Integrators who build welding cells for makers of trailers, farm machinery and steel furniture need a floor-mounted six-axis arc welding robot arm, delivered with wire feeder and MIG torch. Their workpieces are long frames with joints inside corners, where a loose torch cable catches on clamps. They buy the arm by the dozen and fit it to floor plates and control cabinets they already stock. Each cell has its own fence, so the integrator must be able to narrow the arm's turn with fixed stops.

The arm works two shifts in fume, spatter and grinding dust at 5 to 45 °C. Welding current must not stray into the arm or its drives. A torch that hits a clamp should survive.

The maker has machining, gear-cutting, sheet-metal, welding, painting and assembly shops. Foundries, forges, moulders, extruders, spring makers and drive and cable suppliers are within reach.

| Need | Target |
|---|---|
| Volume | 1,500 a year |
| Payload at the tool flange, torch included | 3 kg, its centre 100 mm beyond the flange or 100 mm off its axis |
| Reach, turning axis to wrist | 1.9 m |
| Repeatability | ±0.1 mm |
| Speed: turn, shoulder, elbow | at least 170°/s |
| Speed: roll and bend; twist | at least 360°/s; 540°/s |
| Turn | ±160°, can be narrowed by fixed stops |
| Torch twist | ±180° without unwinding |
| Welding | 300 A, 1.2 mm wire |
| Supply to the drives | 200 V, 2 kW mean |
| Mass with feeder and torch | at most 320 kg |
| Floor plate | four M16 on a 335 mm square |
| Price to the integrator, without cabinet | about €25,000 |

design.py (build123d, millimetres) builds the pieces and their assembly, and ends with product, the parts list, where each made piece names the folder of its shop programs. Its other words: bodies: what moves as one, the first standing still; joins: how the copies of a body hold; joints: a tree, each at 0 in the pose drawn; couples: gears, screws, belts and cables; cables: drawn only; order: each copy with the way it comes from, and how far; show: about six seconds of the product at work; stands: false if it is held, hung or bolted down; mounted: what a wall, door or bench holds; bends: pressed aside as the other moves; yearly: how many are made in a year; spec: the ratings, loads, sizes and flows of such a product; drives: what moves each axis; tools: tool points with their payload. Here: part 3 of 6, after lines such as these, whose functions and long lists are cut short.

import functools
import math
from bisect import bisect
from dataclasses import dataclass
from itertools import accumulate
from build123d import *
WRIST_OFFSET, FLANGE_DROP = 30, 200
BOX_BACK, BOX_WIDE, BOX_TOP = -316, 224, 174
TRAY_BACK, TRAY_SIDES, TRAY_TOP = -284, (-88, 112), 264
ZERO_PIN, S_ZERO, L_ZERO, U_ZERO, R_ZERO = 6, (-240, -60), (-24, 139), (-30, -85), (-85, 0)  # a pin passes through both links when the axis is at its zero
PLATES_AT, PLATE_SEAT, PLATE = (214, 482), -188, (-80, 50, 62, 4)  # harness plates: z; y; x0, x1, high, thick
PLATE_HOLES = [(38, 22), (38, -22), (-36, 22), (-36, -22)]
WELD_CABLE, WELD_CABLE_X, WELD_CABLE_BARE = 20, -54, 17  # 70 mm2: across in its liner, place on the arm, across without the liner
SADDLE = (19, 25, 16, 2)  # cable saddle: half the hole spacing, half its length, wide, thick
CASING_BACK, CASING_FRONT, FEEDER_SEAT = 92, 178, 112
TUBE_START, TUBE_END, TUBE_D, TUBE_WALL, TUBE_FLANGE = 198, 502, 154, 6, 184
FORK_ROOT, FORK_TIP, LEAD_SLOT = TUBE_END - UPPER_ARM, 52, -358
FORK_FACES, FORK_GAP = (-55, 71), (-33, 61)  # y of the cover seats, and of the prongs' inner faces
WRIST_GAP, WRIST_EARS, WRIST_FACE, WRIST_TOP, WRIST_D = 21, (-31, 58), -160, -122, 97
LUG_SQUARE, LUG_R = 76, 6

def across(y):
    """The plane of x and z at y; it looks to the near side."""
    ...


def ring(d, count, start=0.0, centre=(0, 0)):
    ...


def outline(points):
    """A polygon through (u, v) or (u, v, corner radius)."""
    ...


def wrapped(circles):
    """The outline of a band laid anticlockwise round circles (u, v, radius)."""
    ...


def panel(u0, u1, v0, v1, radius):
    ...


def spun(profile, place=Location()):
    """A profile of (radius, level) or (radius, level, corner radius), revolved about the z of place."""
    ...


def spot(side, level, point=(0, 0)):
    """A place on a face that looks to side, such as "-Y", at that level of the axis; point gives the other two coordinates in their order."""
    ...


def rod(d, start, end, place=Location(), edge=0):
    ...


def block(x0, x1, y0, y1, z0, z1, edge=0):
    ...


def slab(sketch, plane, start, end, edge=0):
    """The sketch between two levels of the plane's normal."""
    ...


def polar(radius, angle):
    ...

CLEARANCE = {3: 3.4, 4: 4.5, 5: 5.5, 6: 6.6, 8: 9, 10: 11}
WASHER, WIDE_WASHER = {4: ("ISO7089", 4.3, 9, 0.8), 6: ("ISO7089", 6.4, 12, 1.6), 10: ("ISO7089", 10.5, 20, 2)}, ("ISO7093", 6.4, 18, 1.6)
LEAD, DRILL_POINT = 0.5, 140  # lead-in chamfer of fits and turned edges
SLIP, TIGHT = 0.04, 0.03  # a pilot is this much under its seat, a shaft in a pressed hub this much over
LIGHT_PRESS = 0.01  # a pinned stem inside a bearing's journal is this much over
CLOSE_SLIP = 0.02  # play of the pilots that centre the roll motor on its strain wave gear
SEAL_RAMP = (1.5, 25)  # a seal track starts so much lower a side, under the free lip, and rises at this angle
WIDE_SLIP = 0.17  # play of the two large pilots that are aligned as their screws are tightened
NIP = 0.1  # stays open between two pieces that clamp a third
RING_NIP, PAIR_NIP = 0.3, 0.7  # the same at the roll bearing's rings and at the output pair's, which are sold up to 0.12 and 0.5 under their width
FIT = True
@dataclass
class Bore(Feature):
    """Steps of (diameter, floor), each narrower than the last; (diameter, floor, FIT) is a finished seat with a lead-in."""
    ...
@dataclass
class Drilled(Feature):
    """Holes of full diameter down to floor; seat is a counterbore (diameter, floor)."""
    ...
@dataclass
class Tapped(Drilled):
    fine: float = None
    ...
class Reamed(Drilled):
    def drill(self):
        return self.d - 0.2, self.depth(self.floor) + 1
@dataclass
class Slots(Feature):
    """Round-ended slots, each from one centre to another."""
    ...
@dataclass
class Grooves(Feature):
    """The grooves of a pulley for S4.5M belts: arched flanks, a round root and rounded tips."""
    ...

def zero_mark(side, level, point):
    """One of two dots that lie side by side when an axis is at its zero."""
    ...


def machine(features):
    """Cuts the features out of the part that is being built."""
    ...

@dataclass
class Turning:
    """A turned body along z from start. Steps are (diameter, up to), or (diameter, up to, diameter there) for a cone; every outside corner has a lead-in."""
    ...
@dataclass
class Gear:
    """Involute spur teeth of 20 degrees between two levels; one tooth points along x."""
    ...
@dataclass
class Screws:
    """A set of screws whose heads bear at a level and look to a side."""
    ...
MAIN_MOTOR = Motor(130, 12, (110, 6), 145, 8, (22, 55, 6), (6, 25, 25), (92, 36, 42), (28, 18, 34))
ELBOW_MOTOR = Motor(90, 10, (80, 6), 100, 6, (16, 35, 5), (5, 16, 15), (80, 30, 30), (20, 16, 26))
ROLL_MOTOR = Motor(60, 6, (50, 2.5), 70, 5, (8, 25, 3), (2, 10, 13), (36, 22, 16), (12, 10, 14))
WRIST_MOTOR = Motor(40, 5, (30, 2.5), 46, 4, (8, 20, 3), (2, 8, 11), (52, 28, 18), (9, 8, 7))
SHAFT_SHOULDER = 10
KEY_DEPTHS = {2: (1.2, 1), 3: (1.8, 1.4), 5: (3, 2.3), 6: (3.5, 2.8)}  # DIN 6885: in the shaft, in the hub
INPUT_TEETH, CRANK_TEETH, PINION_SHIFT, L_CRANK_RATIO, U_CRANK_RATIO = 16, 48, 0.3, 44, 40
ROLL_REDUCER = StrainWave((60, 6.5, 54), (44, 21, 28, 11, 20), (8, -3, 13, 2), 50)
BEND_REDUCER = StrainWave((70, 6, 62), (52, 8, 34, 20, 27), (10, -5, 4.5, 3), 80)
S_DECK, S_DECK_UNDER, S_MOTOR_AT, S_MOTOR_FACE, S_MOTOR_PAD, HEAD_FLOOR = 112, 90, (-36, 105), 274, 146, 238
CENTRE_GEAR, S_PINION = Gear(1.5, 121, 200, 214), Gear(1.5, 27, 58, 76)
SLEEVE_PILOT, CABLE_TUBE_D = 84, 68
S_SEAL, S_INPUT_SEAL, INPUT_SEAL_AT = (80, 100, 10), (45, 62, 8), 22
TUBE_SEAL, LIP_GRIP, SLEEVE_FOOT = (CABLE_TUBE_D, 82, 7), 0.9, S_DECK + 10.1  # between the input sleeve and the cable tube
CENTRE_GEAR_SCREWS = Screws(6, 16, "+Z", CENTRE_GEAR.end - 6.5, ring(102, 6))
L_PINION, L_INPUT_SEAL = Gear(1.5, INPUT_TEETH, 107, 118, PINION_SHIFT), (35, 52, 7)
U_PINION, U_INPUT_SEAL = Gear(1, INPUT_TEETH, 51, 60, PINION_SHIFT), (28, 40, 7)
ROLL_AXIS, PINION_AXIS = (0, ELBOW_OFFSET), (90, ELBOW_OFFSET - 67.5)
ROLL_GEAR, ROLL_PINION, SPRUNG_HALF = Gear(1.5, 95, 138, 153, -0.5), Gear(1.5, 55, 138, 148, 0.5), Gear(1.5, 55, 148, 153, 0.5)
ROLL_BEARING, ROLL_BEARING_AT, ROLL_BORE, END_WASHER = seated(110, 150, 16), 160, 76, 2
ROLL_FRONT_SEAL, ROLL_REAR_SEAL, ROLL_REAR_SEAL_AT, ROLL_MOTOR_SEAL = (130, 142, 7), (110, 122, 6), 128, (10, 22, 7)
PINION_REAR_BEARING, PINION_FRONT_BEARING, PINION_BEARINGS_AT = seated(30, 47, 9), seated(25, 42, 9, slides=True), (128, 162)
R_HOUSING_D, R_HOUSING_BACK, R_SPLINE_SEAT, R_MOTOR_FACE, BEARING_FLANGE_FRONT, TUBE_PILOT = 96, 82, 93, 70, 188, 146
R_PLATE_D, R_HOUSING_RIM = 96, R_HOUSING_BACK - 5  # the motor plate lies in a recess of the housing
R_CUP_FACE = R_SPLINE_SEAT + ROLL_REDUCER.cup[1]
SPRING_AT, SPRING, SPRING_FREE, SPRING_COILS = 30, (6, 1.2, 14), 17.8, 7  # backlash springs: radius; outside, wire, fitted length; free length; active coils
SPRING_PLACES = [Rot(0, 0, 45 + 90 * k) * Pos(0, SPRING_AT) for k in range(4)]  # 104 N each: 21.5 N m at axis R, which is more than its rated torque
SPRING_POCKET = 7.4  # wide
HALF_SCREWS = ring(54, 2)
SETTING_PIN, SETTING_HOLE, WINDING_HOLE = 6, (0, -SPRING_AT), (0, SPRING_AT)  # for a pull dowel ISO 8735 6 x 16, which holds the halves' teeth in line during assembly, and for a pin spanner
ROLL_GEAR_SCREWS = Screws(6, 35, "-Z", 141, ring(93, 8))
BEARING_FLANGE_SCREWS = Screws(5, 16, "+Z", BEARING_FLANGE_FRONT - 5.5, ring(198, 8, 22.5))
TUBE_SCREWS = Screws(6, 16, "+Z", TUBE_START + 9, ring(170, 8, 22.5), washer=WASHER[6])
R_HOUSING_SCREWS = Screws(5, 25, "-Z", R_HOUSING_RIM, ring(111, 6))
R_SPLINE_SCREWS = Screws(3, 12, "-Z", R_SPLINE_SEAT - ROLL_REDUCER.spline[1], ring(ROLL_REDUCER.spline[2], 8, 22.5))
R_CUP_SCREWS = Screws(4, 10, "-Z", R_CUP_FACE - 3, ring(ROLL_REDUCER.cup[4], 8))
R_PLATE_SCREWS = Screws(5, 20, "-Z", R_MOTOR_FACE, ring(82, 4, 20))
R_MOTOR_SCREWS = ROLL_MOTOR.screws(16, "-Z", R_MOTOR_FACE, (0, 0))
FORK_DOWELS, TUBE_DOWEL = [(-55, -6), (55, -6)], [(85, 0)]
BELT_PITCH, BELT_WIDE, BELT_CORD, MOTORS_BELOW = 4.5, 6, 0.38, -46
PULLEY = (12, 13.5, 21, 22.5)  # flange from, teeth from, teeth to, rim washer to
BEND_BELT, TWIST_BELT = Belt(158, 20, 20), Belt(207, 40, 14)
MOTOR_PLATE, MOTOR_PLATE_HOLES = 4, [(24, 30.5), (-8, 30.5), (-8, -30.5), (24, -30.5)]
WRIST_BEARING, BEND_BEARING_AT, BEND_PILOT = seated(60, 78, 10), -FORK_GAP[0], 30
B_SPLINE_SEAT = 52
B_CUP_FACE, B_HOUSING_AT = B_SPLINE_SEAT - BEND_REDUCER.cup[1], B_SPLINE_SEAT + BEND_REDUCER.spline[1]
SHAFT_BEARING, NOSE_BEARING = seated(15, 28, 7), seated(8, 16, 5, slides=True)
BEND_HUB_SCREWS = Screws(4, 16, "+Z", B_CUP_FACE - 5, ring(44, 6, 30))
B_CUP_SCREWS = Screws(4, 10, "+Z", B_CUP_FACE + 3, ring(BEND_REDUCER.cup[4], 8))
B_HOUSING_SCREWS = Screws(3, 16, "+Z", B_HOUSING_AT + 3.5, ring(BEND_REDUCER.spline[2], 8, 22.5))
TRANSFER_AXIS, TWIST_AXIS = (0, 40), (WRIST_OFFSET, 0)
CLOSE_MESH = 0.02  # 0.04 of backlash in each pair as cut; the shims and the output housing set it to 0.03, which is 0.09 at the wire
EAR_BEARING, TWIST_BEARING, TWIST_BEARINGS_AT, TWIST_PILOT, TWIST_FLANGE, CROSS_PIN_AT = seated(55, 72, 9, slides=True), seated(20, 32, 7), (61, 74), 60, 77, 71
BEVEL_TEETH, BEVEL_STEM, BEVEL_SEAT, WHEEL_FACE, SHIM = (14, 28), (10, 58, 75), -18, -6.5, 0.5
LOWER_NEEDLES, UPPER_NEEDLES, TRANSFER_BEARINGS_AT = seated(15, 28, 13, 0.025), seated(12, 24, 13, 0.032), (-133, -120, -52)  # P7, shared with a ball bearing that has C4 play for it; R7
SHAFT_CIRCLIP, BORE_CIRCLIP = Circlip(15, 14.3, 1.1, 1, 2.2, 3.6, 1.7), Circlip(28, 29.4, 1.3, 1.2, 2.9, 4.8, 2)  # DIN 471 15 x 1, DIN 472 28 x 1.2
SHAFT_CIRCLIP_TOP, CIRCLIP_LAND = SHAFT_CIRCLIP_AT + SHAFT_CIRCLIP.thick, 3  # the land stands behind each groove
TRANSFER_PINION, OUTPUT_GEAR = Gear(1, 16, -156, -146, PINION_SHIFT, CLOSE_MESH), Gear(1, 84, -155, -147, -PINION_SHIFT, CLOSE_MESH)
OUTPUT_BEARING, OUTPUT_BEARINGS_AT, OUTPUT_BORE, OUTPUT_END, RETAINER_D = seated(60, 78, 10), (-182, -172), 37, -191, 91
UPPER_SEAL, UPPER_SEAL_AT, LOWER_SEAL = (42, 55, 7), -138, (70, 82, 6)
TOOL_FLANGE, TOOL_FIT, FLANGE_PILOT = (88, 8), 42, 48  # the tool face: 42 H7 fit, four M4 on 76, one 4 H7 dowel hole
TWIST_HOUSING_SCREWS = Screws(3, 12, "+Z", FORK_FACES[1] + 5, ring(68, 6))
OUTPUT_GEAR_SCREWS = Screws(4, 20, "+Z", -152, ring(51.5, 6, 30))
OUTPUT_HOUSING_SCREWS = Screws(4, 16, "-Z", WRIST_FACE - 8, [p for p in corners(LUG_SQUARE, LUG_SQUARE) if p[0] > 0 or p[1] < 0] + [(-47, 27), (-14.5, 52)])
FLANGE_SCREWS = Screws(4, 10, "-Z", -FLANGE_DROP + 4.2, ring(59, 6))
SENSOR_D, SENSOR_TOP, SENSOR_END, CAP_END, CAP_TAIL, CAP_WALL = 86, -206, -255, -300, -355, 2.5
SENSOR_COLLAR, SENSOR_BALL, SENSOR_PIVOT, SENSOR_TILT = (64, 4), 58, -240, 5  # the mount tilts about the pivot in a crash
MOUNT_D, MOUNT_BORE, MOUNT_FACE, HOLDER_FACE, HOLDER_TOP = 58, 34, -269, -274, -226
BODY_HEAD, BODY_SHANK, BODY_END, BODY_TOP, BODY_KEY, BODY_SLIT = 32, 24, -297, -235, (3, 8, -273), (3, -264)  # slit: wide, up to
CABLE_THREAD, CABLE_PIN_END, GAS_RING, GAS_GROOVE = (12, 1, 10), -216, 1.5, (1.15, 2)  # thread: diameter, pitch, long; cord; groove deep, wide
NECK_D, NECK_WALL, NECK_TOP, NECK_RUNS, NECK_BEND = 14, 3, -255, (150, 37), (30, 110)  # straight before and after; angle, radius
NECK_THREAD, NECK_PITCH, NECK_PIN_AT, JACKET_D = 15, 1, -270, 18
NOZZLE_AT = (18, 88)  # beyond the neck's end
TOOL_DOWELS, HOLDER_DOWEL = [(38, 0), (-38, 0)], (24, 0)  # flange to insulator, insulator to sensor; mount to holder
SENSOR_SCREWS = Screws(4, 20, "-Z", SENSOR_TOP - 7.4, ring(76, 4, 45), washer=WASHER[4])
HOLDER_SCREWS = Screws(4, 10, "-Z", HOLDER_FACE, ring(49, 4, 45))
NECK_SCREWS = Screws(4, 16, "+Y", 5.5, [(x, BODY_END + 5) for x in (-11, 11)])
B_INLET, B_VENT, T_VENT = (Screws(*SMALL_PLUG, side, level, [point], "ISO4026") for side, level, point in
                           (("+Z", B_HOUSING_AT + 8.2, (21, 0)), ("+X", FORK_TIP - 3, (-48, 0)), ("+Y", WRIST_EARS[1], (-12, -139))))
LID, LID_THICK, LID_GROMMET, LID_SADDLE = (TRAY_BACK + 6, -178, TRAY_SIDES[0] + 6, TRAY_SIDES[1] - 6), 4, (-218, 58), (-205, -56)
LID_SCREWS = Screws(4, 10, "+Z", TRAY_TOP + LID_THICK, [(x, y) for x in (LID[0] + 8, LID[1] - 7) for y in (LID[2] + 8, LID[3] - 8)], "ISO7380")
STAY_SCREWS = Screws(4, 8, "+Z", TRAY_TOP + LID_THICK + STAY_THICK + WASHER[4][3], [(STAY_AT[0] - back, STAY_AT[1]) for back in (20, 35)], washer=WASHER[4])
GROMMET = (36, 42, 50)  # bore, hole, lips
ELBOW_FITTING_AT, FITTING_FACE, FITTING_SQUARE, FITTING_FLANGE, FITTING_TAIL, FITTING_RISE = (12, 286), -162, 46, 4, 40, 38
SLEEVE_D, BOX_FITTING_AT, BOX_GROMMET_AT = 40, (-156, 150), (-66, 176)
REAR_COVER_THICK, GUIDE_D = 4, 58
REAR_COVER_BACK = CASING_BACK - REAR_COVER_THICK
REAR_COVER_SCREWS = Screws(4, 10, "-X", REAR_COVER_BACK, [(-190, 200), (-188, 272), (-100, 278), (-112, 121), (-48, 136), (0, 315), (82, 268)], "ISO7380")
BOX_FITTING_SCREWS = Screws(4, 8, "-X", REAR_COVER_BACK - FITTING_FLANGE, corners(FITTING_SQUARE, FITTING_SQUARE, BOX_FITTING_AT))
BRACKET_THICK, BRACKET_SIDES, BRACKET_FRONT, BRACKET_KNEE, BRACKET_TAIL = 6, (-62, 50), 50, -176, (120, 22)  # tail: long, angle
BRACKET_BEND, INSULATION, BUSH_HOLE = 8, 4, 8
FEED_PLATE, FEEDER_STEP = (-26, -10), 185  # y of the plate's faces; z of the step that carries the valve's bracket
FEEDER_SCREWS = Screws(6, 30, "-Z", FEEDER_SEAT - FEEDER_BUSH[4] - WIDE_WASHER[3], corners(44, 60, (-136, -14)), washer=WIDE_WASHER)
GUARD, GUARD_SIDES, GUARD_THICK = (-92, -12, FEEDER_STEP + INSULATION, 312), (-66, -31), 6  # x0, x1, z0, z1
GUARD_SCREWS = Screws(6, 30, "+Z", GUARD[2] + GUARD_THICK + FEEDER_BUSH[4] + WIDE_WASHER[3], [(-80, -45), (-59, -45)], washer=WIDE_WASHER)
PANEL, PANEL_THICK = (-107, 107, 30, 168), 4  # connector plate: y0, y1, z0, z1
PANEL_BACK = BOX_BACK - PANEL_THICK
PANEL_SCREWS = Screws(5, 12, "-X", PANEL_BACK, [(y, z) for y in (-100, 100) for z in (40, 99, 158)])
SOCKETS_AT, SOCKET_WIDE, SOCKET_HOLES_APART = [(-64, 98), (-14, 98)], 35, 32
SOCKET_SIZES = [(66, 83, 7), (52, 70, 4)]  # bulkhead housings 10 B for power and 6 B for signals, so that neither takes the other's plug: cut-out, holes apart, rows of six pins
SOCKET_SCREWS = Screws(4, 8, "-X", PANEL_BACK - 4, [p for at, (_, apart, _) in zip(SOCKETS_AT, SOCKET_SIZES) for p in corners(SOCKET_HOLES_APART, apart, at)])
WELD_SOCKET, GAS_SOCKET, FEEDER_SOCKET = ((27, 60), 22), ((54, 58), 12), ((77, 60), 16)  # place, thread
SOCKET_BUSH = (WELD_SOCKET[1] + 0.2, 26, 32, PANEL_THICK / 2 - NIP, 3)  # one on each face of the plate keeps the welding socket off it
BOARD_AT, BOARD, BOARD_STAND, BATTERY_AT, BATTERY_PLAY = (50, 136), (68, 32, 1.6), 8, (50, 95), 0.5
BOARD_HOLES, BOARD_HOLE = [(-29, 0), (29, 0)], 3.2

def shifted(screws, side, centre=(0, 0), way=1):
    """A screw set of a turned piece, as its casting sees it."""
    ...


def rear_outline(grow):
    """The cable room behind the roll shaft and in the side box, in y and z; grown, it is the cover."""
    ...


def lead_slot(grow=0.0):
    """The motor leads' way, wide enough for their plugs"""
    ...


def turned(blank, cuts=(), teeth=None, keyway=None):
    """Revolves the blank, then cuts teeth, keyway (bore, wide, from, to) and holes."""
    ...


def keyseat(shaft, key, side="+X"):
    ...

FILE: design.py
def motor_keyway(motor, blank):
    return motor.shaft[0], motor.key[0], blank.start, blank.recess[1] + 1


def run_out(motor):
    """A groove at the end of the bore, deeper than the keyway, into which the slotting tool runs out."""
    d, long, _ = motor.shaft
    return d + 2 * KEY_DEPTHS[motor.key[0]][1] + 0.6, long - 4, long - 1


S_TRACK, L_TRACK, U_TRACK = (S_INPUT_SEAL[0], 42), (L_INPUT_SEAL[0], 62), (U_INPUT_SEAL[0], 35)  # diameter, up to
S_INPUT = Turning(18, [S_TRACK, (36, S_PINION.start), (S_PINION.tip, S_PINION.end)], [MAIN_MOTOR.shaft[:2], (6.6, 69), (11, S_PINION.end)], run_out(MAIN_MOTOR), S_TRACK)
L_INPUT = Turning(18, [L_TRACK, (21, L_PINION.start), (L_PINION.tip, L_PINION.end)], [MAIN_MOTOR.shaft[:2], (6.6, L_PINION.end)], run_out(MAIN_MOTOR), L_TRACK)
U_INPUT = Turning(11, [U_TRACK, (U_TRACK[0] - 2 * SEAL_RAMP[0], 38, 21), (14, U_PINION.start), (U_PINION.tip, U_PINION.end)], [ELBOW_MOTOR.shaft[:2], (5.5, U_PINION.end)], run_out(ELBOW_MOTOR), U_TRACK)
INPUT_SCREWS = [Screws(size, length, "+Z", level, [(0, 0)]) for size, length, level in ((6, 25, 69), (6, 75, L_PINION.end), (5, 35, U_PINION.end))]


def make_s_input_gear():
    return turned(S_INPUT, teeth=S_PINION, keyway=motor_keyway(MAIN_MOTOR, S_INPUT))


def make_l_input_gear():
    return turned(L_INPUT, teeth=L_PINION, keyway=motor_keyway(MAIN_MOTOR, L_INPUT))


def make_u_input_gear():
    return turned(U_INPUT, teeth=U_PINION, keyway=motor_keyway(ELBOW_MOTOR, U_INPUT))


CENTRE_GEAR_BLANK = Turning(CENTRE_GEAR.start, [(CENTRE_GEAR.tip, CENTRE_GEAR.end)], [(SLEEVE_PILOT, CENTRE_GEAR.end)])
CENTRE_GEAR_CUTS = [CENTRE_GEAR_SCREWS.passing("screws", CENTRE_GEAR.start, CENTRE_GEAR.end)]


def make_centre_gear():
    return turned(CENTRE_GEAR_BLANK, CENTRE_GEAR_CUTS, CENTRE_GEAR)


TUBE_TRACK, TUBE_NECK = CABLE_TUBE_D + 0.07, CABLE_TUBE_D - 2  # a cone between them opens the seal's lip
CABLE_TUBE = Turning(S_DECK_UNDER + 6, [(TUBE_TRACK, SLEEVE_FOOT + 10), (TUBE_TRACK, SLEEVE_FOOT + 13, TUBE_NECK), (TUBE_NECK, HEAD_FLOOR - 6)], [(CABLE_TUBE_D - 6, HEAD_FLOOR - 6)])


def make_cable_tube():
    return turned(CABLE_TUBE)


ROLL_SHAFT_END = ROLL_BEARING_AT + 3
ROLL_SHAFT = Turning(ROLL_SHAFT_END, [(ROLL_BEARING[0], ROLL_BEARING_AT + ROLL_BEARING[2]), (122, CASING_FRONT), (ROLL_FRONT_SEAL[0], TUBE_START - 8), (TUBE_FLANGE, TUBE_START),
                                      (TUBE_PILOT - WIDE_SLIP, TUBE_START + 3)], [(ROLL_BORE, 184), (112, TUBE_START + 3)], ramp=(ROLL_FRONT_SEAL[0], CASING_FRONT))
ROLL_SHAFT_CUTS = [ROLL_GEAR_SCREWS.tapped("gear screws", ROLL_SHAFT_END), Tapped("tube screws", "+Z", TUBE_START, TUBE_SCREWS.points, 6, TUBE_START - 10.5),
                   Reamed("dowel", "+Z", TUBE_START, TUBE_DOWEL, 5, TUBE_START - 9), Reamed("zero hole", "+Z", TUBE_START, [R_ZERO], ZERO_PIN, TUBE_START - 9)]


def make_roll_shaft():
    return turned(ROLL_SHAFT, ROLL_SHAFT_CUTS)


ROLL_GEAR_BACK = ROLL_REAR_SEAL_AT - 3
ROLL_GEAR_BLANK = Turning(ROLL_GEAR_BACK, [(ROLL_REAR_SEAL[0], ROLL_GEAR.start), (ROLL_GEAR.tip, ROLL_GEAR.end), (122, ROLL_BEARING_AT), (ROLL_BEARING[0], ROLL_SHAFT_END - RING_NIP)],
                          [(ROLL_BORE, ROLL_SHAFT_END - RING_NIP)], ramp=(ROLL_REAR_SEAL[0], ROLL_GEAR_BACK))
ROLL_GEAR_CUTS = [ROLL_GEAR_SCREWS.passing("screws", ROLL_SHAFT_END, ROLL_GEAR_BLANK.start)]


def make_roll_gear():
    return turned(ROLL_GEAR_BLANK, ROLL_GEAR_CUTS, ROLL_GEAR)


BEARING_FLANGE = Turning(ROLL_BEARING_AT + ROLL_BEARING[2], [(ROLL_BEARING[1] - SLIP, CASING_FRONT + RING_NIP), (220, BEARING_FLANGE_FRONT)],
                         [(138, BEARING_FLANGE_FRONT - ROLL_FRONT_SEAL[2]), (ROLL_FRONT_SEAL[1], BEARING_FLANGE_FRONT)])
BEARING_FLANGE_CUTS = [BEARING_FLANGE_SCREWS.passing("screws", CASING_FRONT, BEARING_FLANGE_FRONT), Reamed("zero hole", "+Z", BEARING_FLANGE_FRONT, [R_ZERO], ZERO_PIN, BEARING_FLANGE_FRONT - 5)]


def make_bearing_flange():
    return turned(BEARING_FLANGE, BEARING_FLANGE_CUTS)


def spring_pockets(side, level, way):
    """Each spring has a flat seat in the pinion at one end, and in the sprung half at the other. The pockets take it slack too, with the halves turned apart."""
    (d, _, long), seat_slot, half = SPRING, 3, SPRING_POCKET / 2
    floor, seat = level - (d / 2 + 0.1) * int(side[0] + "1"), (long - seat_slot) / 2

    def runs(*ends):
        return [[tuple((place * Pos(way * u, v)).position)[:2] for u, v in ends] for place in SPRING_PLACES]
    return [Slots("spring pockets", side, level, runs((long / 2 - half - 0.1, 0), (long / 2 - SPRING_FREE, 0)), SPRING_POCKET, floor), Slots("spring seats", side, level, runs((seat, -d / 2), (seat, d / 2)), seat_slot, floor)]


HALF_BORE = 36
PINION_BLANK = Turning(R_CUP_FACE - 3, [(ROLL_REDUCER.cup[3] - SLIP, R_CUP_FACE), (PINION_REAR_BEARING[0], PINION_BEARINGS_AT[0] + 9), (34, ROLL_PINION.start), (ROLL_PINION.tip, ROLL_PINION.end),
                                        (HALF_BORE - 0.06, SPRUNG_HALF.end), (29, PINION_BEARINGS_AT[1]), (PINION_FRONT_BEARING[0], PINION_BEARINGS_AT[1] + 9)])
PINION_CUTS = [R_CUP_SCREWS.tapped("flexspline screws", R_CUP_FACE), Tapped("shoulder screws", "+Z", ROLL_PINION.end, HALF_SCREWS, 4, ROLL_PINION.start - 2),
               Reamed("setting pin", "+Z", ROLL_PINION.end, [SETTING_HOLE], SETTING_PIN, ROLL_PINION.end - SETTING_PIN), *spring_pockets("+Z", ROLL_PINION.end, 1)]
HALF_BLANK = Turning(SPRUNG_HALF.start, [(SPRUNG_HALF.tip, SPRUNG_HALF.end)], [(HALF_BORE, SPRUNG_HALF.end)])
HALF_CUTS = [Drilled("shoulder screws", "-Z", SPRUNG_HALF.start, HALF_SCREWS, 5.5, SPRUNG_HALF.end + 0.5),
             Reamed("setting pin and spanner", "-Z", SPRUNG_HALF.start, [SETTING_HOLE, WINDING_HOLE], SETTING_PIN, SPRUNG_HALF.end + 0.5), *spring_pockets("-Z", SPRUNG_HALF.start, -1)]


def make_roll_pinion():
    return turned(PINION_BLANK, PINION_CUTS, ROLL_PINION)


def make_sprung_pinion_half():
    """Four springs turn it against the pinion, so that the pair fills the roll gear's gaps."""
    return turned(HALF_BLANK, HALF_CUTS, SPRUNG_HALF)


def make_backlash_spring():
    outside, wire, fitted = SPRING
    with BuildPart() as spring:
        with BuildSketch():
            Circle(outside / 2)
            Circle(outside / 2 - wire, mode=Mode.SUBTRACT)
        extrude(amount=fitted)
    return spring.part


R_HOUSING_END = PINION_BEARINGS_AT[0] + 9
R_HOUSING = Turning(R_HOUSING_RIM, [(122, CASING_BACK), (R_HOUSING_D - SLIP, R_HOUSING_END - 20), (72, R_HOUSING_END)],
                    [(R_PLATE_D, R_HOUSING_BACK), (ROLL_REDUCER.spline[0], R_SPLINE_SEAT), (48, R_CUP_FACE + 4), (42, PINION_BEARINGS_AT[0]), (PINION_REAR_BEARING[1], R_HOUSING_END)])
R_HOUSING_CUTS = [R_HOUSING_SCREWS.passing("housing screws", CASING_BACK), R_SPLINE_SCREWS.tapped("spline screws", R_SPLINE_SEAT), R_PLATE_SCREWS.tapped("plate screws", R_HOUSING_BACK)]


def make_roll_reducer_housing():
    """The motor plate's recess and the circular spline's seat are bored in one chucking."""
    return turned(R_HOUSING, R_HOUSING_CUTS)


R_SEAL_AT = R_MOTOR_FACE + 3
R_PLATE = Turning(R_MOTOR_FACE, [(R_PLATE_D - CLOSE_SLIP, R_HOUSING_BACK)], [(ROLL_MOTOR.pilot[0], R_SEAL_AT), (ROLL_MOTOR_SEAL[1], R_HOUSING_BACK)])
R_PLATE_CUTS = [R_PLATE_SCREWS.passing("plate screws", R_HOUSING_BACK), Tapped("motor screws", "-Z", R_MOTOR_FACE, R_MOTOR_SCREWS.points, 5, R_HOUSING_BACK + 2)]


def make_roll_motor_plate():
    """Its rim is the pilot, and is turned in one chucking with the motor's seat."""
    return turned(R_PLATE, R_PLATE_CUTS)


GUIDE = Turning(REAR_COVER_BACK - 5, [(GUIDE_D + 18, REAR_COVER_BACK), (GUIDE_D - 0.3, CASING_BACK + 12)], [(GUIDE_D - 4, REAR_COVER_BACK, 50), (50, CASING_BACK + 12)])
GUIDE_SCREWS = Screws(3, 8, "-Z", GUIDE.start, ring(GUIDE_D + 9, 3, 90))
GUIDE_CUTS = [GUIDE_SCREWS.passing("screws", REAR_COVER_BACK)]


def make_torch_cable_guide():
    return turned(GUIDE, GUIDE_CUTS)


def pulley_plan(teeth, hub):
    """Blank, grooves and keyway of a belt pulley; on the small ones the rim washer or the flywheel is the second flange."""
    tip, (flange, start, end, _) = round(teeth * BELT_PITCH / math.pi - 2 * BELT_CORD - 0.02, 2), PULLEY
    blank = Turning(SHAFT_SHOULDER, [(hub, flange), (round(tip) + 4, start), (tip, end)], [(8, end)])
    grooves = Grooves("belt grooves", "+Z", end, teeth, start + 0.2)
    return blank, [grooves], None, (8, 2, SHAFT_SHOULDER, end)

BEND_PULLEY, TWIST_PULLEY, TWIST_MOTOR_PULLEY = pulley_plan(BEND_BELT.driven, 18), pulley_plan(TWIST_BELT.driven, 23), pulley_plan(TWIST_BELT.driving, 16)
PULLEY_SCREW = Screws(3, 8, "+Z", PULLEY[3], [(0, 0)], "ISO7380")
FLYWHEEL = Turning(PULLEY[2], [(36, PULLEY[2] + 3.5)], [(CLEARANCE[3], PULLEY[3]), (9, PULLEY[2] + 3.5)])


def make_bend_pulley():
    return turned(*BEND_PULLEY)


def make_twist_pulley():
    return turned(*TWIST_PULLEY)


def make_twist_motor_pulley():
    return turned(*TWIST_MOTOR_PULLEY)


def make_flywheel():
    return turned(FLYWHEEL)


def pulley_stub(seat):
    """The end of a shaft that carries a pulley, as on the wrist motors."""
    (d, long, screw), (wide, key, start) = WRIST_MOTOR.shaft, WRIST_MOTOR.key
    return (d - 0.02, seat + long), [keyseat(d, (wide, key, seat + start)), Tapped("end screw", "+Z", seat + long, [(0, 0)], screw, seat + long - 7)]


EAR_FACE, B_SPIGOT_END = -WRIST_EARS[0], B_CUP_FACE + 2.5  # the spigot centres the flexspline
BEND_HUB = Turning(EAR_FACE - 2, [(BEND_PILOT - SLIP, EAR_FACE), (65, BEND_BEARING_AT), (WRIST_BEARING[0], B_CUP_FACE), (BEND_REDUCER.cup[3] - 0.015, B_SPIGOT_END)],
                   [(12, B_CUP_FACE - NOSE_BEARING[2]), (NOSE_BEARING[1], B_SPIGOT_END)])
BEND_HUB_CUTS = [BEND_HUB_SCREWS.passing("wrist screws", EAR_FACE, B_CUP_FACE), B_CUP_SCREWS.tapped("flexspline screws", B_CUP_FACE)]


def make_bend_hub():
    return turned(BEND_HUB, BEND_HUB_CUTS)


WAVE_KEY, BEND_STUB = (3, 8, B_SPLINE_SEAT - 5), pulley_stub(-FORK_FACES[0])
BEND_SHAFT = Turning(B_CUP_FACE - NOSE_BEARING[2], [(NOSE_BEARING[0], B_CUP_FACE), (BEND_REDUCER.hub[0] + TIGHT, B_SPLINE_SEAT + BEND_REDUCER.hub[2]), (18, B_HOUSING_AT), (SHAFT_BEARING[0], B_HOUSING_AT + 7), BEND_STUB[0]])
BEND_SHAFT_CUTS = [keyseat(BEND_REDUCER.hub[0], WAVE_KEY), *BEND_STUB[1]]


def make_bend_input_shaft():
    return turned(BEND_SHAFT, BEND_SHAFT_CUTS)


B_HOUSING = Turning(B_HOUSING_AT - 2.5, [(76, B_HOUSING_AT + 8.2)], [(BEND_REDUCER.spline[0], B_HOUSING_AT), (SHAFT_BEARING[1], B_HOUSING_AT + 7), (24, B_HOUSING_AT + 8.2)])
B_HOUSING_CUTS = [B_HOUSING_SCREWS.passing("screws", B_HOUSING_AT, B_HOUSING.outside[0][1]), Tapped("grease inlet", "+Z", B_INLET.level, B_INLET.points, B_INLET.size, B_HOUSING_AT - 2)]


def make_bend_input_housing():
    return turned(B_HOUSING, B_HOUSING_CUTS)


TWIST_END = TWIST_BEARINGS_AT[1] + TWIST_BEARING[2]
TWIST_HOUSING = Turning(WRIST_EARS[1] - EAR_BEARING[2], [(EAR_BEARING[0], WRIST_EARS[1]), (TWIST_PILOT - SLIP, FORK_FACES[1] + SHIM), (TWIST_FLANGE, TWIST_HOUSING_SCREWS.level), (42, TWIST_END)],
                        [(46, WRIST_EARS[1]), (TWIST_BEARING[1], TWIST_BEARINGS_AT[0] + TWIST_BEARING[2]), (28, TWIST_BEARINGS_AT[1]), (TWIST_BEARING[1], TWIST_END)])
TWIST_HOUSING_CUTS = [TWIST_HOUSING_SCREWS.passing("screws", FORK_FACES[1])]


def make_twist_input_housing():
    return turned(TWIST_HOUSING, TWIST_HOUSING_CUTS)


TWIST_STUB = pulley_stub(FORK_FACES[1])
TWIST_SHAFT = Turning(BEVEL_STEM[1], [(23, TWIST_BEARINGS_AT[0] - SHIM), (TWIST_BEARING[0], TWIST_END), TWIST_STUB[0]], [(BEVEL_STEM[0], BEVEL_STEM[2] + 2), (0, TWIST_STUB[0][1])])
TWIST_SHAFT_CUTS = [*TWIST_STUB[1], Drilled("cross pin", "+X", 10, [(0, CROSS_PIN_AT)], 3, -10.5)]


def make_twist_input_shaft():
    return turned(TWIST_SHAFT, TWIST_SHAFT_CUTS)


WHEEL_KEY, WHEEL_SCREW = (2, 8, BEVEL_SEAT + 1), Screws(3, 8, "+Z", WHEEL_FACE + END_WASHER, [(0, 0)], "ISO7380")
TRANSFER_SHAFT = Turning(TRANSFER_PINION.start, [(TRANSFER_PINION.tip, TRANSFER_PINION.end), (14, TRANSFER_BEARINGS_AT[0] - 2), (17.6, TRANSFER_BEARINGS_AT[0]), (LOWER_NEEDLES[0], SHAFT_CIRCLIP_TOP + CIRCLIP_LAND),
                                                 (14.5, TRANSFER_BEARINGS_AT[2]), (UPPER_NEEDLES[0], TRANSFER_BEARINGS_AT[2] + 14), (11.7, BEVEL_SEAT - SHIM), (7.98, -7)],
                         groove=(SHAFT_CIRCLIP.root, SHAFT_CIRCLIP_TOP - SHAFT_CIRCLIP.wide, SHAFT_CIRCLIP_TOP))
TRANSFER_SHAFT_CUTS = [keyseat(8, WHEEL_KEY), WHEEL_SCREW.tapped("end screw", -7)]
SPACER_END = BEVEL_SEAT - SHIM - 0.05
RING_SPACER = Turning(TRANSFER_BEARINGS_AT[2] + UPPER_NEEDLES[2], [(15.5, SPACER_END)], [(12.1, SPACER_END)])


def make_ring_spacer():
    """Under the bevel wheel's shim, it keeps the upper needle bearing's inner ring on its shoulder"""
    return turned(RING_SPACER)


def make_transfer_shaft():
    return turned(TRANSFER_SHAFT, TRANSFER_SHAFT_CUTS, TRANSFER_PINION)


def bevel_teeth(teeth, mate, shift):
    """Straight bevel teeth of module 1 at the heel, as a toothed cone that hangs from its apex at the origin."""
    cone = math.atan2(teeth, mate)
    back, step = Gear(1, teeth / math.cos(cone), 0, 0, shift, CLOSE_MESH), 2 * math.pi / teeth
    flank = []
    for r, a in back.flank():
        above = r - back.teeth / 2
        flank.append(((teeth / 2 + above * math.cos(cone)) / (mate / 2 - above * math.sin(cone)), a / math.cos(cone)))
    rims = []
    for depth in (0.22 * mate, 0.8 * mate):
        edges = []
        for k in range(teeth):
            rising, falling = ([(*polar(r * depth, k * step + way * a), -depth) for r, a in flank] for way in (-1, 1))
            edges += [Edge.make_line(*rising[:2])] * (len(flank) > 3) + [Edge.make_three_point_arc(*rising[-3:]), Edge.make_line(rising[-1], falling[-1]), Edge.make_three_point_arc(*falling[:-4:-1])]
            edges += [Edge.make_line(*falling[1::-1])] * (len(flank) > 3) + [Edge.make_line(falling[0], (*polar(flank[0][0] * depth, (k + 1) * step - flank[0][1]), -depth))]
        rims.append(Wire(edges))
    return Solid.make_loft(rims, ruled=True)


BEVEL_HUB, BEVEL_END = TRANSFER_AXIS[1] - BEVEL_STEM[1], TRANSFER_AXIS[1] - BEVEL_STEM[2]
BEVEL_PIN_HOLE = Drilled("cross pin", "+X", 5, [(0, TRANSFER_AXIS[1] - CROSS_PIN_AT)], 3, -5.5)


def make_bevel_pinion():
    """Bought with its wheel as a generated, hardened and lapped pair."""
    stem = (BEVEL_STEM[0] + LIGHT_PRESS) / 2
    with BuildPart() as pinion:
        add(bevel_teeth(*BEVEL_TEETH, PINION_SHIFT))
        add(rod(16.2, -14.2, -10), mode=Mode.INTERSECT)
        add(spun([(0, -14.2), (8.3, -14.2), (8.3, BEVEL_HUB), (stem, BEVEL_HUB), (stem, BEVEL_END + 0.7), (4.4, BEVEL_END), (0, BEVEL_END)]))
        machine([BEVEL_PIN_HOLE])
    return pinion.part


def make_bevel_wheel():
    with BuildPart() as wheel:
        add(bevel_teeth(*BEVEL_TEETH[::-1], -PINION_SHIFT))
        add(spun([(0, -9), (13.9, -9), (13.9, -4), (10.3, -4), (9.3, WHEEL_FACE), (0, WHEEL_FACE)]), mode=Mode.INTERSECT)
        add(spun([(0, -8.6), (14, -8.6), (14, -11), (7, -11, 1), (7, BEVEL_SEAT), (0, BEVEL_SEAT)]))
        machine([Bore("bore", "-Z", BEVEL_SEAT, (0, 0), [(8, 0, FIT)])])
        add(block(0, 4 + KEY_DEPTHS[2][1], -1, 1, BEVEL_SEAT, 0), mode=Mode.SUBTRACT)
    return wheel.part


OUTPUT_JOINT, OUTPUT_TOP, FLANGE_BACK = -165.6, OUTPUT_BEARINGS_AT[1] + OUTPUT_BEARING[2], TOOL_FLANGE[1] - FLANGE_DROP
UPPER_TRACK, LOWER_TRACK = (UPPER_SEAL[0], UPPER_SEAL_AT + 2), (LOWER_SEAL[0], OUTPUT_BEARINGS_AT[0] - 0.5)  # diameter, up to
OUTPUT_GEAR_BLANK = Turning(OUTPUT_JOINT + PAIR_NIP, [(OUTPUT_BEARING[0], OUTPUT_TOP), (65, OUTPUT_GEAR.start), (OUTPUT_GEAR.tip, OUTPUT_GEAR.end), UPPER_TRACK], [(OUTPUT_BORE, UPPER_TRACK[1])], ramp=UPPER_TRACK)
OUTPUT_GEAR_CUTS = [OUTPUT_GEAR_SCREWS.passing("screws", OUTPUT_GEAR_BLANK.start, OUTPUT_GEAR.end)]


def make_twist_output_gear():
    return turned(OUTPUT_GEAR_BLANK, OUTPUT_GEAR_CUTS, OUTPUT_GEAR)


FLANGE_DOWEL = ring(61, 1, 90)
HOLLOW_SHAFT = Turning(FLANGE_BACK - 3, [(FLANGE_PILOT - SLIP, FLANGE_BACK), LOWER_TRACK, (65, OUTPUT_BEARINGS_AT[0]), (OUTPUT_BEARING[0], OUTPUT_JOINT)], [(OUTPUT_BORE, OUTPUT_JOINT)], ramp=LOWER_TRACK)
HOLLOW_SHAFT_CUTS = [OUTPUT_GEAR_SCREWS.tapped("gear screws", OUTPUT_JOINT), FLANGE_SCREWS.tapped("flange screws", FLANGE_BACK), Reamed("dowel", "-Z", FLANGE_BACK, FLANGE_DOWEL, 4, FLANGE_BACK + 6)]


def make_hollow_shaft():
    return turned(HOLLOW_SHAFT, HOLLOW_SHAFT_CUTS)


RETAINER = Turning(OUTPUT_TOP, [(RETAINER_D - WIDE_SLIP, WRIST_FACE + 2)], [(73, WRIST_FACE + 2)])


def make_bearing_retainer():
    """Faced to suit at assembly: clamps the outer rings, and centres the output housing, whose play sets the backlash."""
    return turned(RETAINER)


OUTPUT_HOUSING = Turning(OUTPUT_END, [(WRIST_D, OUTPUT_HOUSING_SCREWS.level), (156, WRIST_FACE)],
                         [(LOWER_SEAL[1], OUTPUT_END + LOWER_SEAL[2]), (73, OUTPUT_BEARINGS_AT[0]), (WRIST_BEARING[1], OUTPUT_TOP - PAIR_NIP), (RETAINER_D, WRIST_FACE)])


def output_housing_outline():
    with BuildSketch() as sketch:
        RectangleRounded(LUG_SQUARE + 2 * LUG_R, LUG_SQUARE + 2 * LUG_R, LUG_R)
        add(outline([(-42, 0), (22 - WRIST_OFFSET, 0), (22 - WRIST_OFFSET, WRIST_EARS[1], LUG_R - 1), (-23 - WRIST_OFFSET, WRIST_EARS[1], LUG_R), (-23 - WRIST_OFFSET, 22, LUG_R)]))
        Circle(WRIST_D / 2 + 0.5)
        fillet([v for v in sketch.vertices() if abs(math.hypot(v.X, v.Y) - WRIST_D / 2 - 0.5) < 0.01 and abs(v.Y) > 1], 3.2)
    return sketch.sketch


def make_output_housing():
    with BuildPart() as housing:
        revolve(OUTPUT_HOUSING.section(), Axis.Z)
        add(slab(output_housing_outline(), Plane.XY, OUTPUT_END - 1, WRIST_FACE + 1), mode=Mode.INTERSECT)
        machine(OUTPUT_HOUSING_CUTS + [HOUSING_MARK])
    return housing.part


OUTPUT_HOUSING_CUTS = [Drilled("screws", "+Z", WRIST_FACE, OUTPUT_HOUSING_SCREWS.points, CLEARANCE[4], OUTPUT_HOUSING_SCREWS.level - 0.5)]
HOUSING_MARK, FLANGE_MARK = zero_mark("+Y", WRIST_D / 2, (0, OUTPUT_END + 3)), zero_mark("+Y", TOOL_FLANGE[0] / 2, (0, FLANGE_BACK - 3))
FLANGE = Turning(-FLANGE_DROP, [(TOOL_FLANGE[0], FLANGE_BACK)], [(TOOL_FIT, FLANGE_BACK - 3.5), (FLANGE_PILOT, FLANGE_BACK)])
FLANGE_CUTS = [FLANGE_SCREWS.passing("screws", FLANGE_BACK, -FLANGE_DROP), Tapped("tool screws", "-Z", -FLANGE_DROP, SENSOR_SCREWS.points, 4, FLANGE_BACK + 2),
               Reamed("dowels", "-Z", -FLANGE_DROP, [*FLANGE_DOWEL, TOOL_DOWELS[0]], 4, FLANGE_BACK + 1)]


def make_tool_flange():
    return turned(FLANGE, FLANGE_CUTS + [FLANGE_MARK])


INSULATOR = Turning(SENSOR_TOP - 3, [(TOOL_FIT - 0.1, SENSOR_TOP), (SENSOR_D, -FLANGE_DROP), (TOOL_FIT - 0.1, 4 - FLANGE_DROP)], [(34, 4 - FLANGE_DROP)])
INSULATOR_CUTS = [Drilled("screws", "+Z", -FLANGE_DROP, SENSOR_SCREWS.points, CLEARANCE[4], SENSOR_TOP - 0.5), Reamed("dowels", "+Z", -FLANGE_DROP, TOOL_DOWELS, 4, SENSOR_TOP - 0.5)]


def make_torch_insulator():
    """The second barrier: each dowel goes half way into it, and the screws stand in insulating bushes."""
    return turned(INSULATOR, INSULATOR_CUTS)


HOLDER = Turning(HOLDER_FACE, [(MOUNT_D, MOUNT_FACE), (MOUNT_BORE - SLIP, HOLDER_TOP)], [(BODY_SHANK, BODY_TOP - NIP), (28, HOLDER_TOP)])
HOLDER_CUTS = [HOLDER_SCREWS.passing("screws", MOUNT_FACE), Reamed("dowel", "-Z", HOLDER_FACE, [HOLDER_DOWEL], 4, MOUNT_FACE + 0.5),
               Slots("keyway", "-Z", HOLDER_FACE, [((0, BODY_SHANK / 2 - 3), (0, BODY_SHANK / 2 + KEY_DEPTHS[BODY_KEY[0]][1]))], BODY_KEY[0], sum(BODY_KEY[1:]) + 0.5)]


def make_torch_holder():
    """The first barrier: it alone carries the live torch body, and no metal crosses it"""
    return turned(HOLDER, HOLDER_CUTS)


CAP = [(13.5, CAP_TAIL, 1), (14, CAP_TAIL + 18), (18, CAP_END - 8), (19, CAP_END, 1), (34.5, CAP_END, 3), (35, SENSOR_END - 19), (37, SENSOR_END - 17), (41, SENSOR_END)]  # radius, z, corner radius
CAP_GRIP = 0.3


def cap_room():
    """Inside the wall, and between the lips that grip the neck and the sensor's collar."""
    wall, low, high = [(r - CAP_WALL, z + CAP_WALL * (z == CAP_END), *[1] * len(edge)) for r, z, *edge in CAP[1:-1]], CAP_TAIL + CAP_WALL, SENSOR_END - CAP_WALL
    neck, collar = JACKET_D / 2 - CAP_GRIP, SENSOR_COLLAR[0] / 2 - CAP_GRIP
    return spun([(0, CAP_TAIL), (neck, CAP_TAIL), (neck, low), (CAP[0][0] - CAP_WALL, low), *wall, (CAP[-1][0] - CAP_WALL - 0.6, high, 1), (collar, high), (collar, SENSOR_END), (0, SENSOR_END)])


def make_torch_cap():
    """A soft boot, which lets the torch tilt; it is slid down the neck to reach the clamp."""
    with BuildPart() as cap:
        add(spun([(0, CAP_TAIL), *CAP, (0, SENSOR_END)]))
        add(cap_room(), mode=Mode.SUBTRACT)
    return cap.part


NECK_RING_AT, CABLE_THREAD_END = NECK_TOP - 5, BODY_TOP - CABLE_THREAD[2] - 2
TORCH_BODY = Turning(BODY_END, [(BODY_HEAD, HOLDER_FACE), (BODY_SHANK + 2 * TIGHT, BODY_TOP)],
                     [(NECK_D + SLIP, NECK_TOP), (8, CABLE_THREAD_END - 3), (CABLE_THREAD[0] - CABLE_THREAD[1], CABLE_THREAD_END), (CABLE_THREAD[0], BODY_TOP)],
                     (NECK_D + 2 * GAS_GROOVE[0], NECK_RING_AT - GAS_GROOVE[1] / 2, NECK_RING_AT + GAS_GROOVE[1] / 2))
TORCH_BODY_CUTS = [NECK_SCREWS.passing("clamp screws", 0, BODY_HEAD / 2 - 1), Tapped("clamp threads", "+Y", 0, NECK_SCREWS.points, NECK_SCREWS.size, -BODY_HEAD / 2), keyseat(BODY_SHANK, BODY_KEY, "+Y"),
                   *[Slots("slit", side, way * BODY_HEAD / 2, [((0, BODY_END - 2), (0, BODY_SLIT[1] - BODY_SLIT[0] / 2))], BODY_SLIT[0], way * (NECK_D / 2 - 0.5)) for side, way in (("+X", 1), ("-X", -1))]]


def make_torch_body():
    """The cable's pin screws down on its top face. Its two jaws squeeze the neck's bare end, whose pin stands in the slit; an O-ring at each joint keeps the gas in"""
    return turned(TORCH_BODY, TORCH_BODY_CUTS)


NECK_END = Pos(-NECK_BEND[1], 0, NECK_TOP - NECK_RUNS[0]) * Rot(0, NECK_BEND[0], 0) * Pos(NECK_BEND[1], 0, -NECK_RUNS[1]) * Rot(0, 180, 0)


NECK_PIN = spot("-X", NECK_WALL - NECK_D / 2, (0, NECK_PIN_AT))
NECK_PIN_HOLE = Reamed("pin hole", "-X", -NECK_D / 2, [(0, NECK_PIN_AT)], BODY_SLIT[0], NECK_WALL + 0.5 - NECK_D / 2)


def swan_neck(d, bore, top, last):
    with BuildPart() as tube:
        with BuildLine(Plane.XZ) as path:
            straight = Line((0, top), (0, NECK_TOP - NECK_RUNS[0]))
            bend = JernArc(straight @ 1, straight % 1, NECK_BEND[1], -NECK_BEND[0])
            Line(bend @ 1, bend @ 1 + (bend % 1) * last)
        with BuildSketch(Plane.XY.offset(top)):
            Circle(d / 2)
            Circle(bore / 2, mode=Mode.SUBTRACT)
        sweep(path=path.wire())
    return tube.part


def make_torch_neck():
    with BuildPart() as neck:
        add(swan_neck(NECK_D, NECK_D - 2 * NECK_WALL, NECK_TOP, NECK_RUNS[1]))
        chamfer(neck.faces().sort_by(Axis.Z)[-1].outer_wire().edges(), LEAD)  # leads it into its O-ring
        machine([NECK_PIN_HOLE])
    return neck.part


def make_neck_jacket():
    """Insulates the neck from inside the cap to under the nozzle's insulator."""
    return swan_neck(JACKET_D, NECK_D, CAP_END - 5, NECK_RUNS[1] - NECK_THREAD)


TIP_SEAT, NOZZLE_SEAT, NOZZLE_THREAD = 48, 15, (14, 1, 32, 19)  # thread: diameter, pitch, from, to
DIFFUSER_RELIEF, SPANNER = (NECK_D + 0.4, -3, 0), (16, 8)  # the thread's relief: diameter, from, to; across the flats, wide
DIFFUSER = Turning(-NECK_THREAD + 2, [(JACKET_D, NOZZLE_SEAT), (12.4, NOZZLE_THREAD[3]), NOZZLE_THREAD[::2], (12, TIP_SEAT)],
                   [(NECK_D, -1.6 * NECK_PITCH), (NECK_D - NECK_PITCH, 0), (5, TIP_SEAT - 10), (6, TIP_SEAT)], DIFFUSER_RELIEF)
DIFFUSER_FLATS = [Slots("spanner flat", side, way * JACKET_D / 2, [((-5, NOZZLE_SEAT / 2), (5, NOZZLE_SEAT / 2))], SPANNER[1], way * SPANNER[0] / 2) for side, way in (("+Y", 1), ("-Y", -1))]
DIFFUSER_CUTS = [Drilled("gas holes", side, 6, [(0, NOZZLE_AT[0] + 17)], 2, -6.5) for side in ("+X", "+Y")]


def make_gas_diffuser():
    """It is tightened to 12 N m with its inner shoulder on the neck's faced end. That seat carries the current, seals the gas and fixes the tool point"""
    return turned(DIFFUSER, DIFFUSER_FLATS + DIFFUSER_CUTS)


# ---------------------------------------------------------------- sheet pieces

def pierced(blank, holes):
    """A flat blank with holes of (diameter, points)."""
    with BuildSketch() as flat:
        add(blank)
        for d, points in holes:
            with Locations(*points):
                Circle(d / 2, mode=Mode.SUBTRACT)
    return flat.sketch


def through(screws, level, thick):
    """The screws' threads, right through a sheet."""
    return Tapped("threads", screws.side, level, screws.points, screws.size, level - (thick + 2) * int(screws.side[0] + "1"))


def plate(flat, plane, thick, cuts=()):
    with BuildPart() as piece:
        extrude((plane * flat).faces(), thick, dir=plane.z_dir)
        machine(cuts)
    return piece.part


def saddle_screws(side, level, centres, washer=None):
    points = [(u + way * SADDLE[0] * (side != "+X"), v + way * SADDLE[0] * (side == "+X")) for u, v in centres for way in (1, -1)]
    return Screws(4, 6, side, level + (SADDLE[3] + (washer[3] if washer else 0)) * int(side[0] + "1"), points, washer=washer)


ARM_SADDLE_SCREWS = saddle_screws("-Y", PLATE_SEAT - PLATE[3], [(WELD_CABLE_X, 0)])
LID_SADDLE_SCREWS = saddle_screws("+Z", TRAY_TOP + LID_THICK, [LID_SADDLE], WASHER[4])  # on washers, so that their tips stay off the tray's rim
CLIP_SCREW = Screws(5, 16, "-Y", PLATE_SEAT - PLATE[3], [(0, 0)], "ISO7380")
BATTERY_SCREWS = saddle_screws("+X", BOX_BACK, [BATTERY_AT])
BOARD_SCREWS = Screws(3, 6, "+X", BOX_BACK + BOARD_STAND + BOARD[2], [(BOARD_AT[0] + u, BOARD_AT[1] + v) for u, v in BOARD_HOLES], "ISO7380")
EARTH_SCREW = Screws(5, 12, "-X", PANEL_BACK, [(-39, 48)])
PANEL_CUTS = [through(screws, BOX_BACK if screws.side == "+X" else PANEL_BACK, PANEL_THICK) for screws in (SOCKET_SCREWS, EARTH_SCREW, BATTERY_SCREWS, BOARD_SCREWS)]


def connector_plate_flat():
    with BuildSketch() as flat:
        add(pierced(panel(*PANEL, 6), [(5.5, PANEL_SCREWS.points), *[(d + 0.3, [at]) for at, d in ((WELD_SOCKET[0], SOCKET_BUSH[1]), GAS_SOCKET, FEEDER_SOCKET)]]))
        for centre, (high, *_) in zip(SOCKETS_AT, SOCKET_SIZES):
            with Locations(centre):
                RectangleRounded(SOCKET_WIDE, high, 3, mode=Mode.SUBTRACT)
    return flat.sketch, Plane.YZ.offset(PANEL_BACK), PANEL_THICK, PANEL_CUTS


def make_connector_plate():
    return plate(*connector_plate_flat())


def tray_lid_flat():
    flat = pierced(panel(*LID, 6), [(4.5, LID_SCREWS.points), (GROMMET[1], [LID_GROMMET])])
    return flat, Plane.XY.offset(TRAY_TOP), LID_THICK, [through(screws, TRAY_TOP + LID_THICK, LID_THICK) for screws in (LID_SADDLE_SCREWS, STAY_SCREWS)]


def make_tray_lid():
    return plate(*tray_lid_flat())


def harness_plate_flat():
    x0, x1, high, thick = PLATE
    return pierced(panel(x0, x1, -high / 2, high / 2, 4), [(4.5, PLATE_HOLES), (CLEARANCE[CLIP_SCREW.size], CLIP_SCREW.points)]), across(PLATE_SEAT), thick, [through(ARM_SADDLE_SCREWS, PLATE_SEAT - thick, thick)]


def make_harness_plate():
    return plate(*harness_plate_flat())


def elbow_cover_flat():
    flat = pierced(rear_outline(15), [(4.5, REAR_COVER_SCREWS.points), (GUIDE_D, [ROLL_AXIS]), (FITTING_TAIL + 1, [BOX_FITTING_AT]), (GROMMET[1], [BOX_GROMMET_AT])])
    return flat, Plane.YZ.offset(REAR_COVER_BACK), REAR_COVER_THICK, [through(screws, REAR_COVER_BACK, REAR_COVER_THICK) for screws in (BOX_FITTING_SCREWS, shifted(GUIDE_SCREWS, "-X", ROLL_AXIS))]


def make_elbow_cover():
    return plate(*elbow_cover_flat())


WRIST_MOTOR_SCREWS = WRIST_MOTOR.screws(10, "-Z", 0, (0, 0))


def wrist_motor_plate_flat():
    """Its slots let the motor slide to tension the belt."""
    with BuildSketch() as flat:
        add(wrapped([(u, v, 6.5) for u, v in MOTOR_PLATE_HOLES[:2]] + [(-20, 18, 5), (-20, -18, 5)] + [(u, v, 6.5) for u, v in MOTOR_PLATE_HOLES[2:]]))
        Circle(WRIST_MOTOR.pilot[0] / 2 + 0.15, mode=Mode.SUBTRACT)
        with Locations(*MOTOR_PLATE_HOLES):
            SlotCenterToCenter(3, 4.4, mode=Mode.SUBTRACT)
    return flat.sketch, Plane.XY, MOTOR_PLATE, [through(WRIST_MOTOR_SCREWS, 0, MOTOR_PLATE)]


def make_wrist_motor_plate():
    return plate(*wrist_motor_plate_flat())


def rim_washer_flat():
    with BuildSketch() as flat:
        Circle(16)
        Circle(CLEARANCE[PULLEY_SCREW.size] / 2, mode=Mode.SUBTRACT)
    return flat.sketch, Plane.XY.offset(PULLEY[2]), PULLEY[3] - PULLEY[2], []


def make_rim_washer():
    return plate(*rim_washer_flat())


def end_washer_flat():
    return pierced(Circle(6), [(CLEARANCE[3], [(0, 0)])]), Plane.XY, END_WASHER, []


def make_end_washer():
    return plate(*end_washer_flat())


def twist_shim_flat():
    """Picked by thickness at assembly, so that the wrist has no end play between the prongs."""
    return pierced(Circle(TWIST_FLANGE / 2), [(TWIST_PILOT + 0.4, [(0, 0)]), (CLEARANCE[3], TWIST_HOUSING_SCREWS.points)]), Plane.XY.offset(FORK_FACES[1]), SHIM, []


def make_twist_shim():
    return plate(*twist_shim_flat())


def feeder_insulator_flat():
    return pierced(panel(-172, -48, -58, 30, 6), [(6.6, FEEDER_SCREWS.points)]), Plane.XY.offset(FEEDER_SEAT + BRACKET_THICK), INSULATION, []


def make_feeder_insulator():
    return plate(*feeder_insulator_flat())


def motor_insulator_flat():
    flat = pierced(panel(-164, -88, 232, 300, 6), [(6.6, FEED_MOTOR_SCREWS.points), (FEED_COUPLING[0] + 1, [FEED_COUPLING_AT])])
    return flat, across(FEED_PLATE[0]), INSULATION, []


def make_motor_insulator():
    return plate(*motor_insulator_flat())


def valve_insulator_flat():
    return pierced(panel(GUARD[0] - 4, -46, -62, FEED_PLATE[0] - 0.5, 4), [(6.6, GUARD_SCREWS.points)]), Plane.XY.offset(FEEDER_STEP), INSULATION, []


def make_valve_insulator():
    return plate(*valve_insulator_flat())


LEAD_SEAL_AT, LEAD_SEAL_THICK, WRIST_LEAD = MOTORS_BELOW + 24, 6, 4.5


def lead_seal_flat():
    """Squeezed into the fork's slot, it keeps spatter and dust out of the motors' tunnel and the belts; the leads go through before they get their plugs"""
    leads = [(LEAD_SLOT, face + way * z) for face, way in zip(FORK_FACES, (-1, 1)) for *_, z in WRIST_MOTOR.plug_ends()]
    return pierced(lead_slot(0.8), [(WRIST_LEAD, leads)]), Plane.XY.offset(LEAD_SEAL_AT), LEAD_SEAL_THICK, []
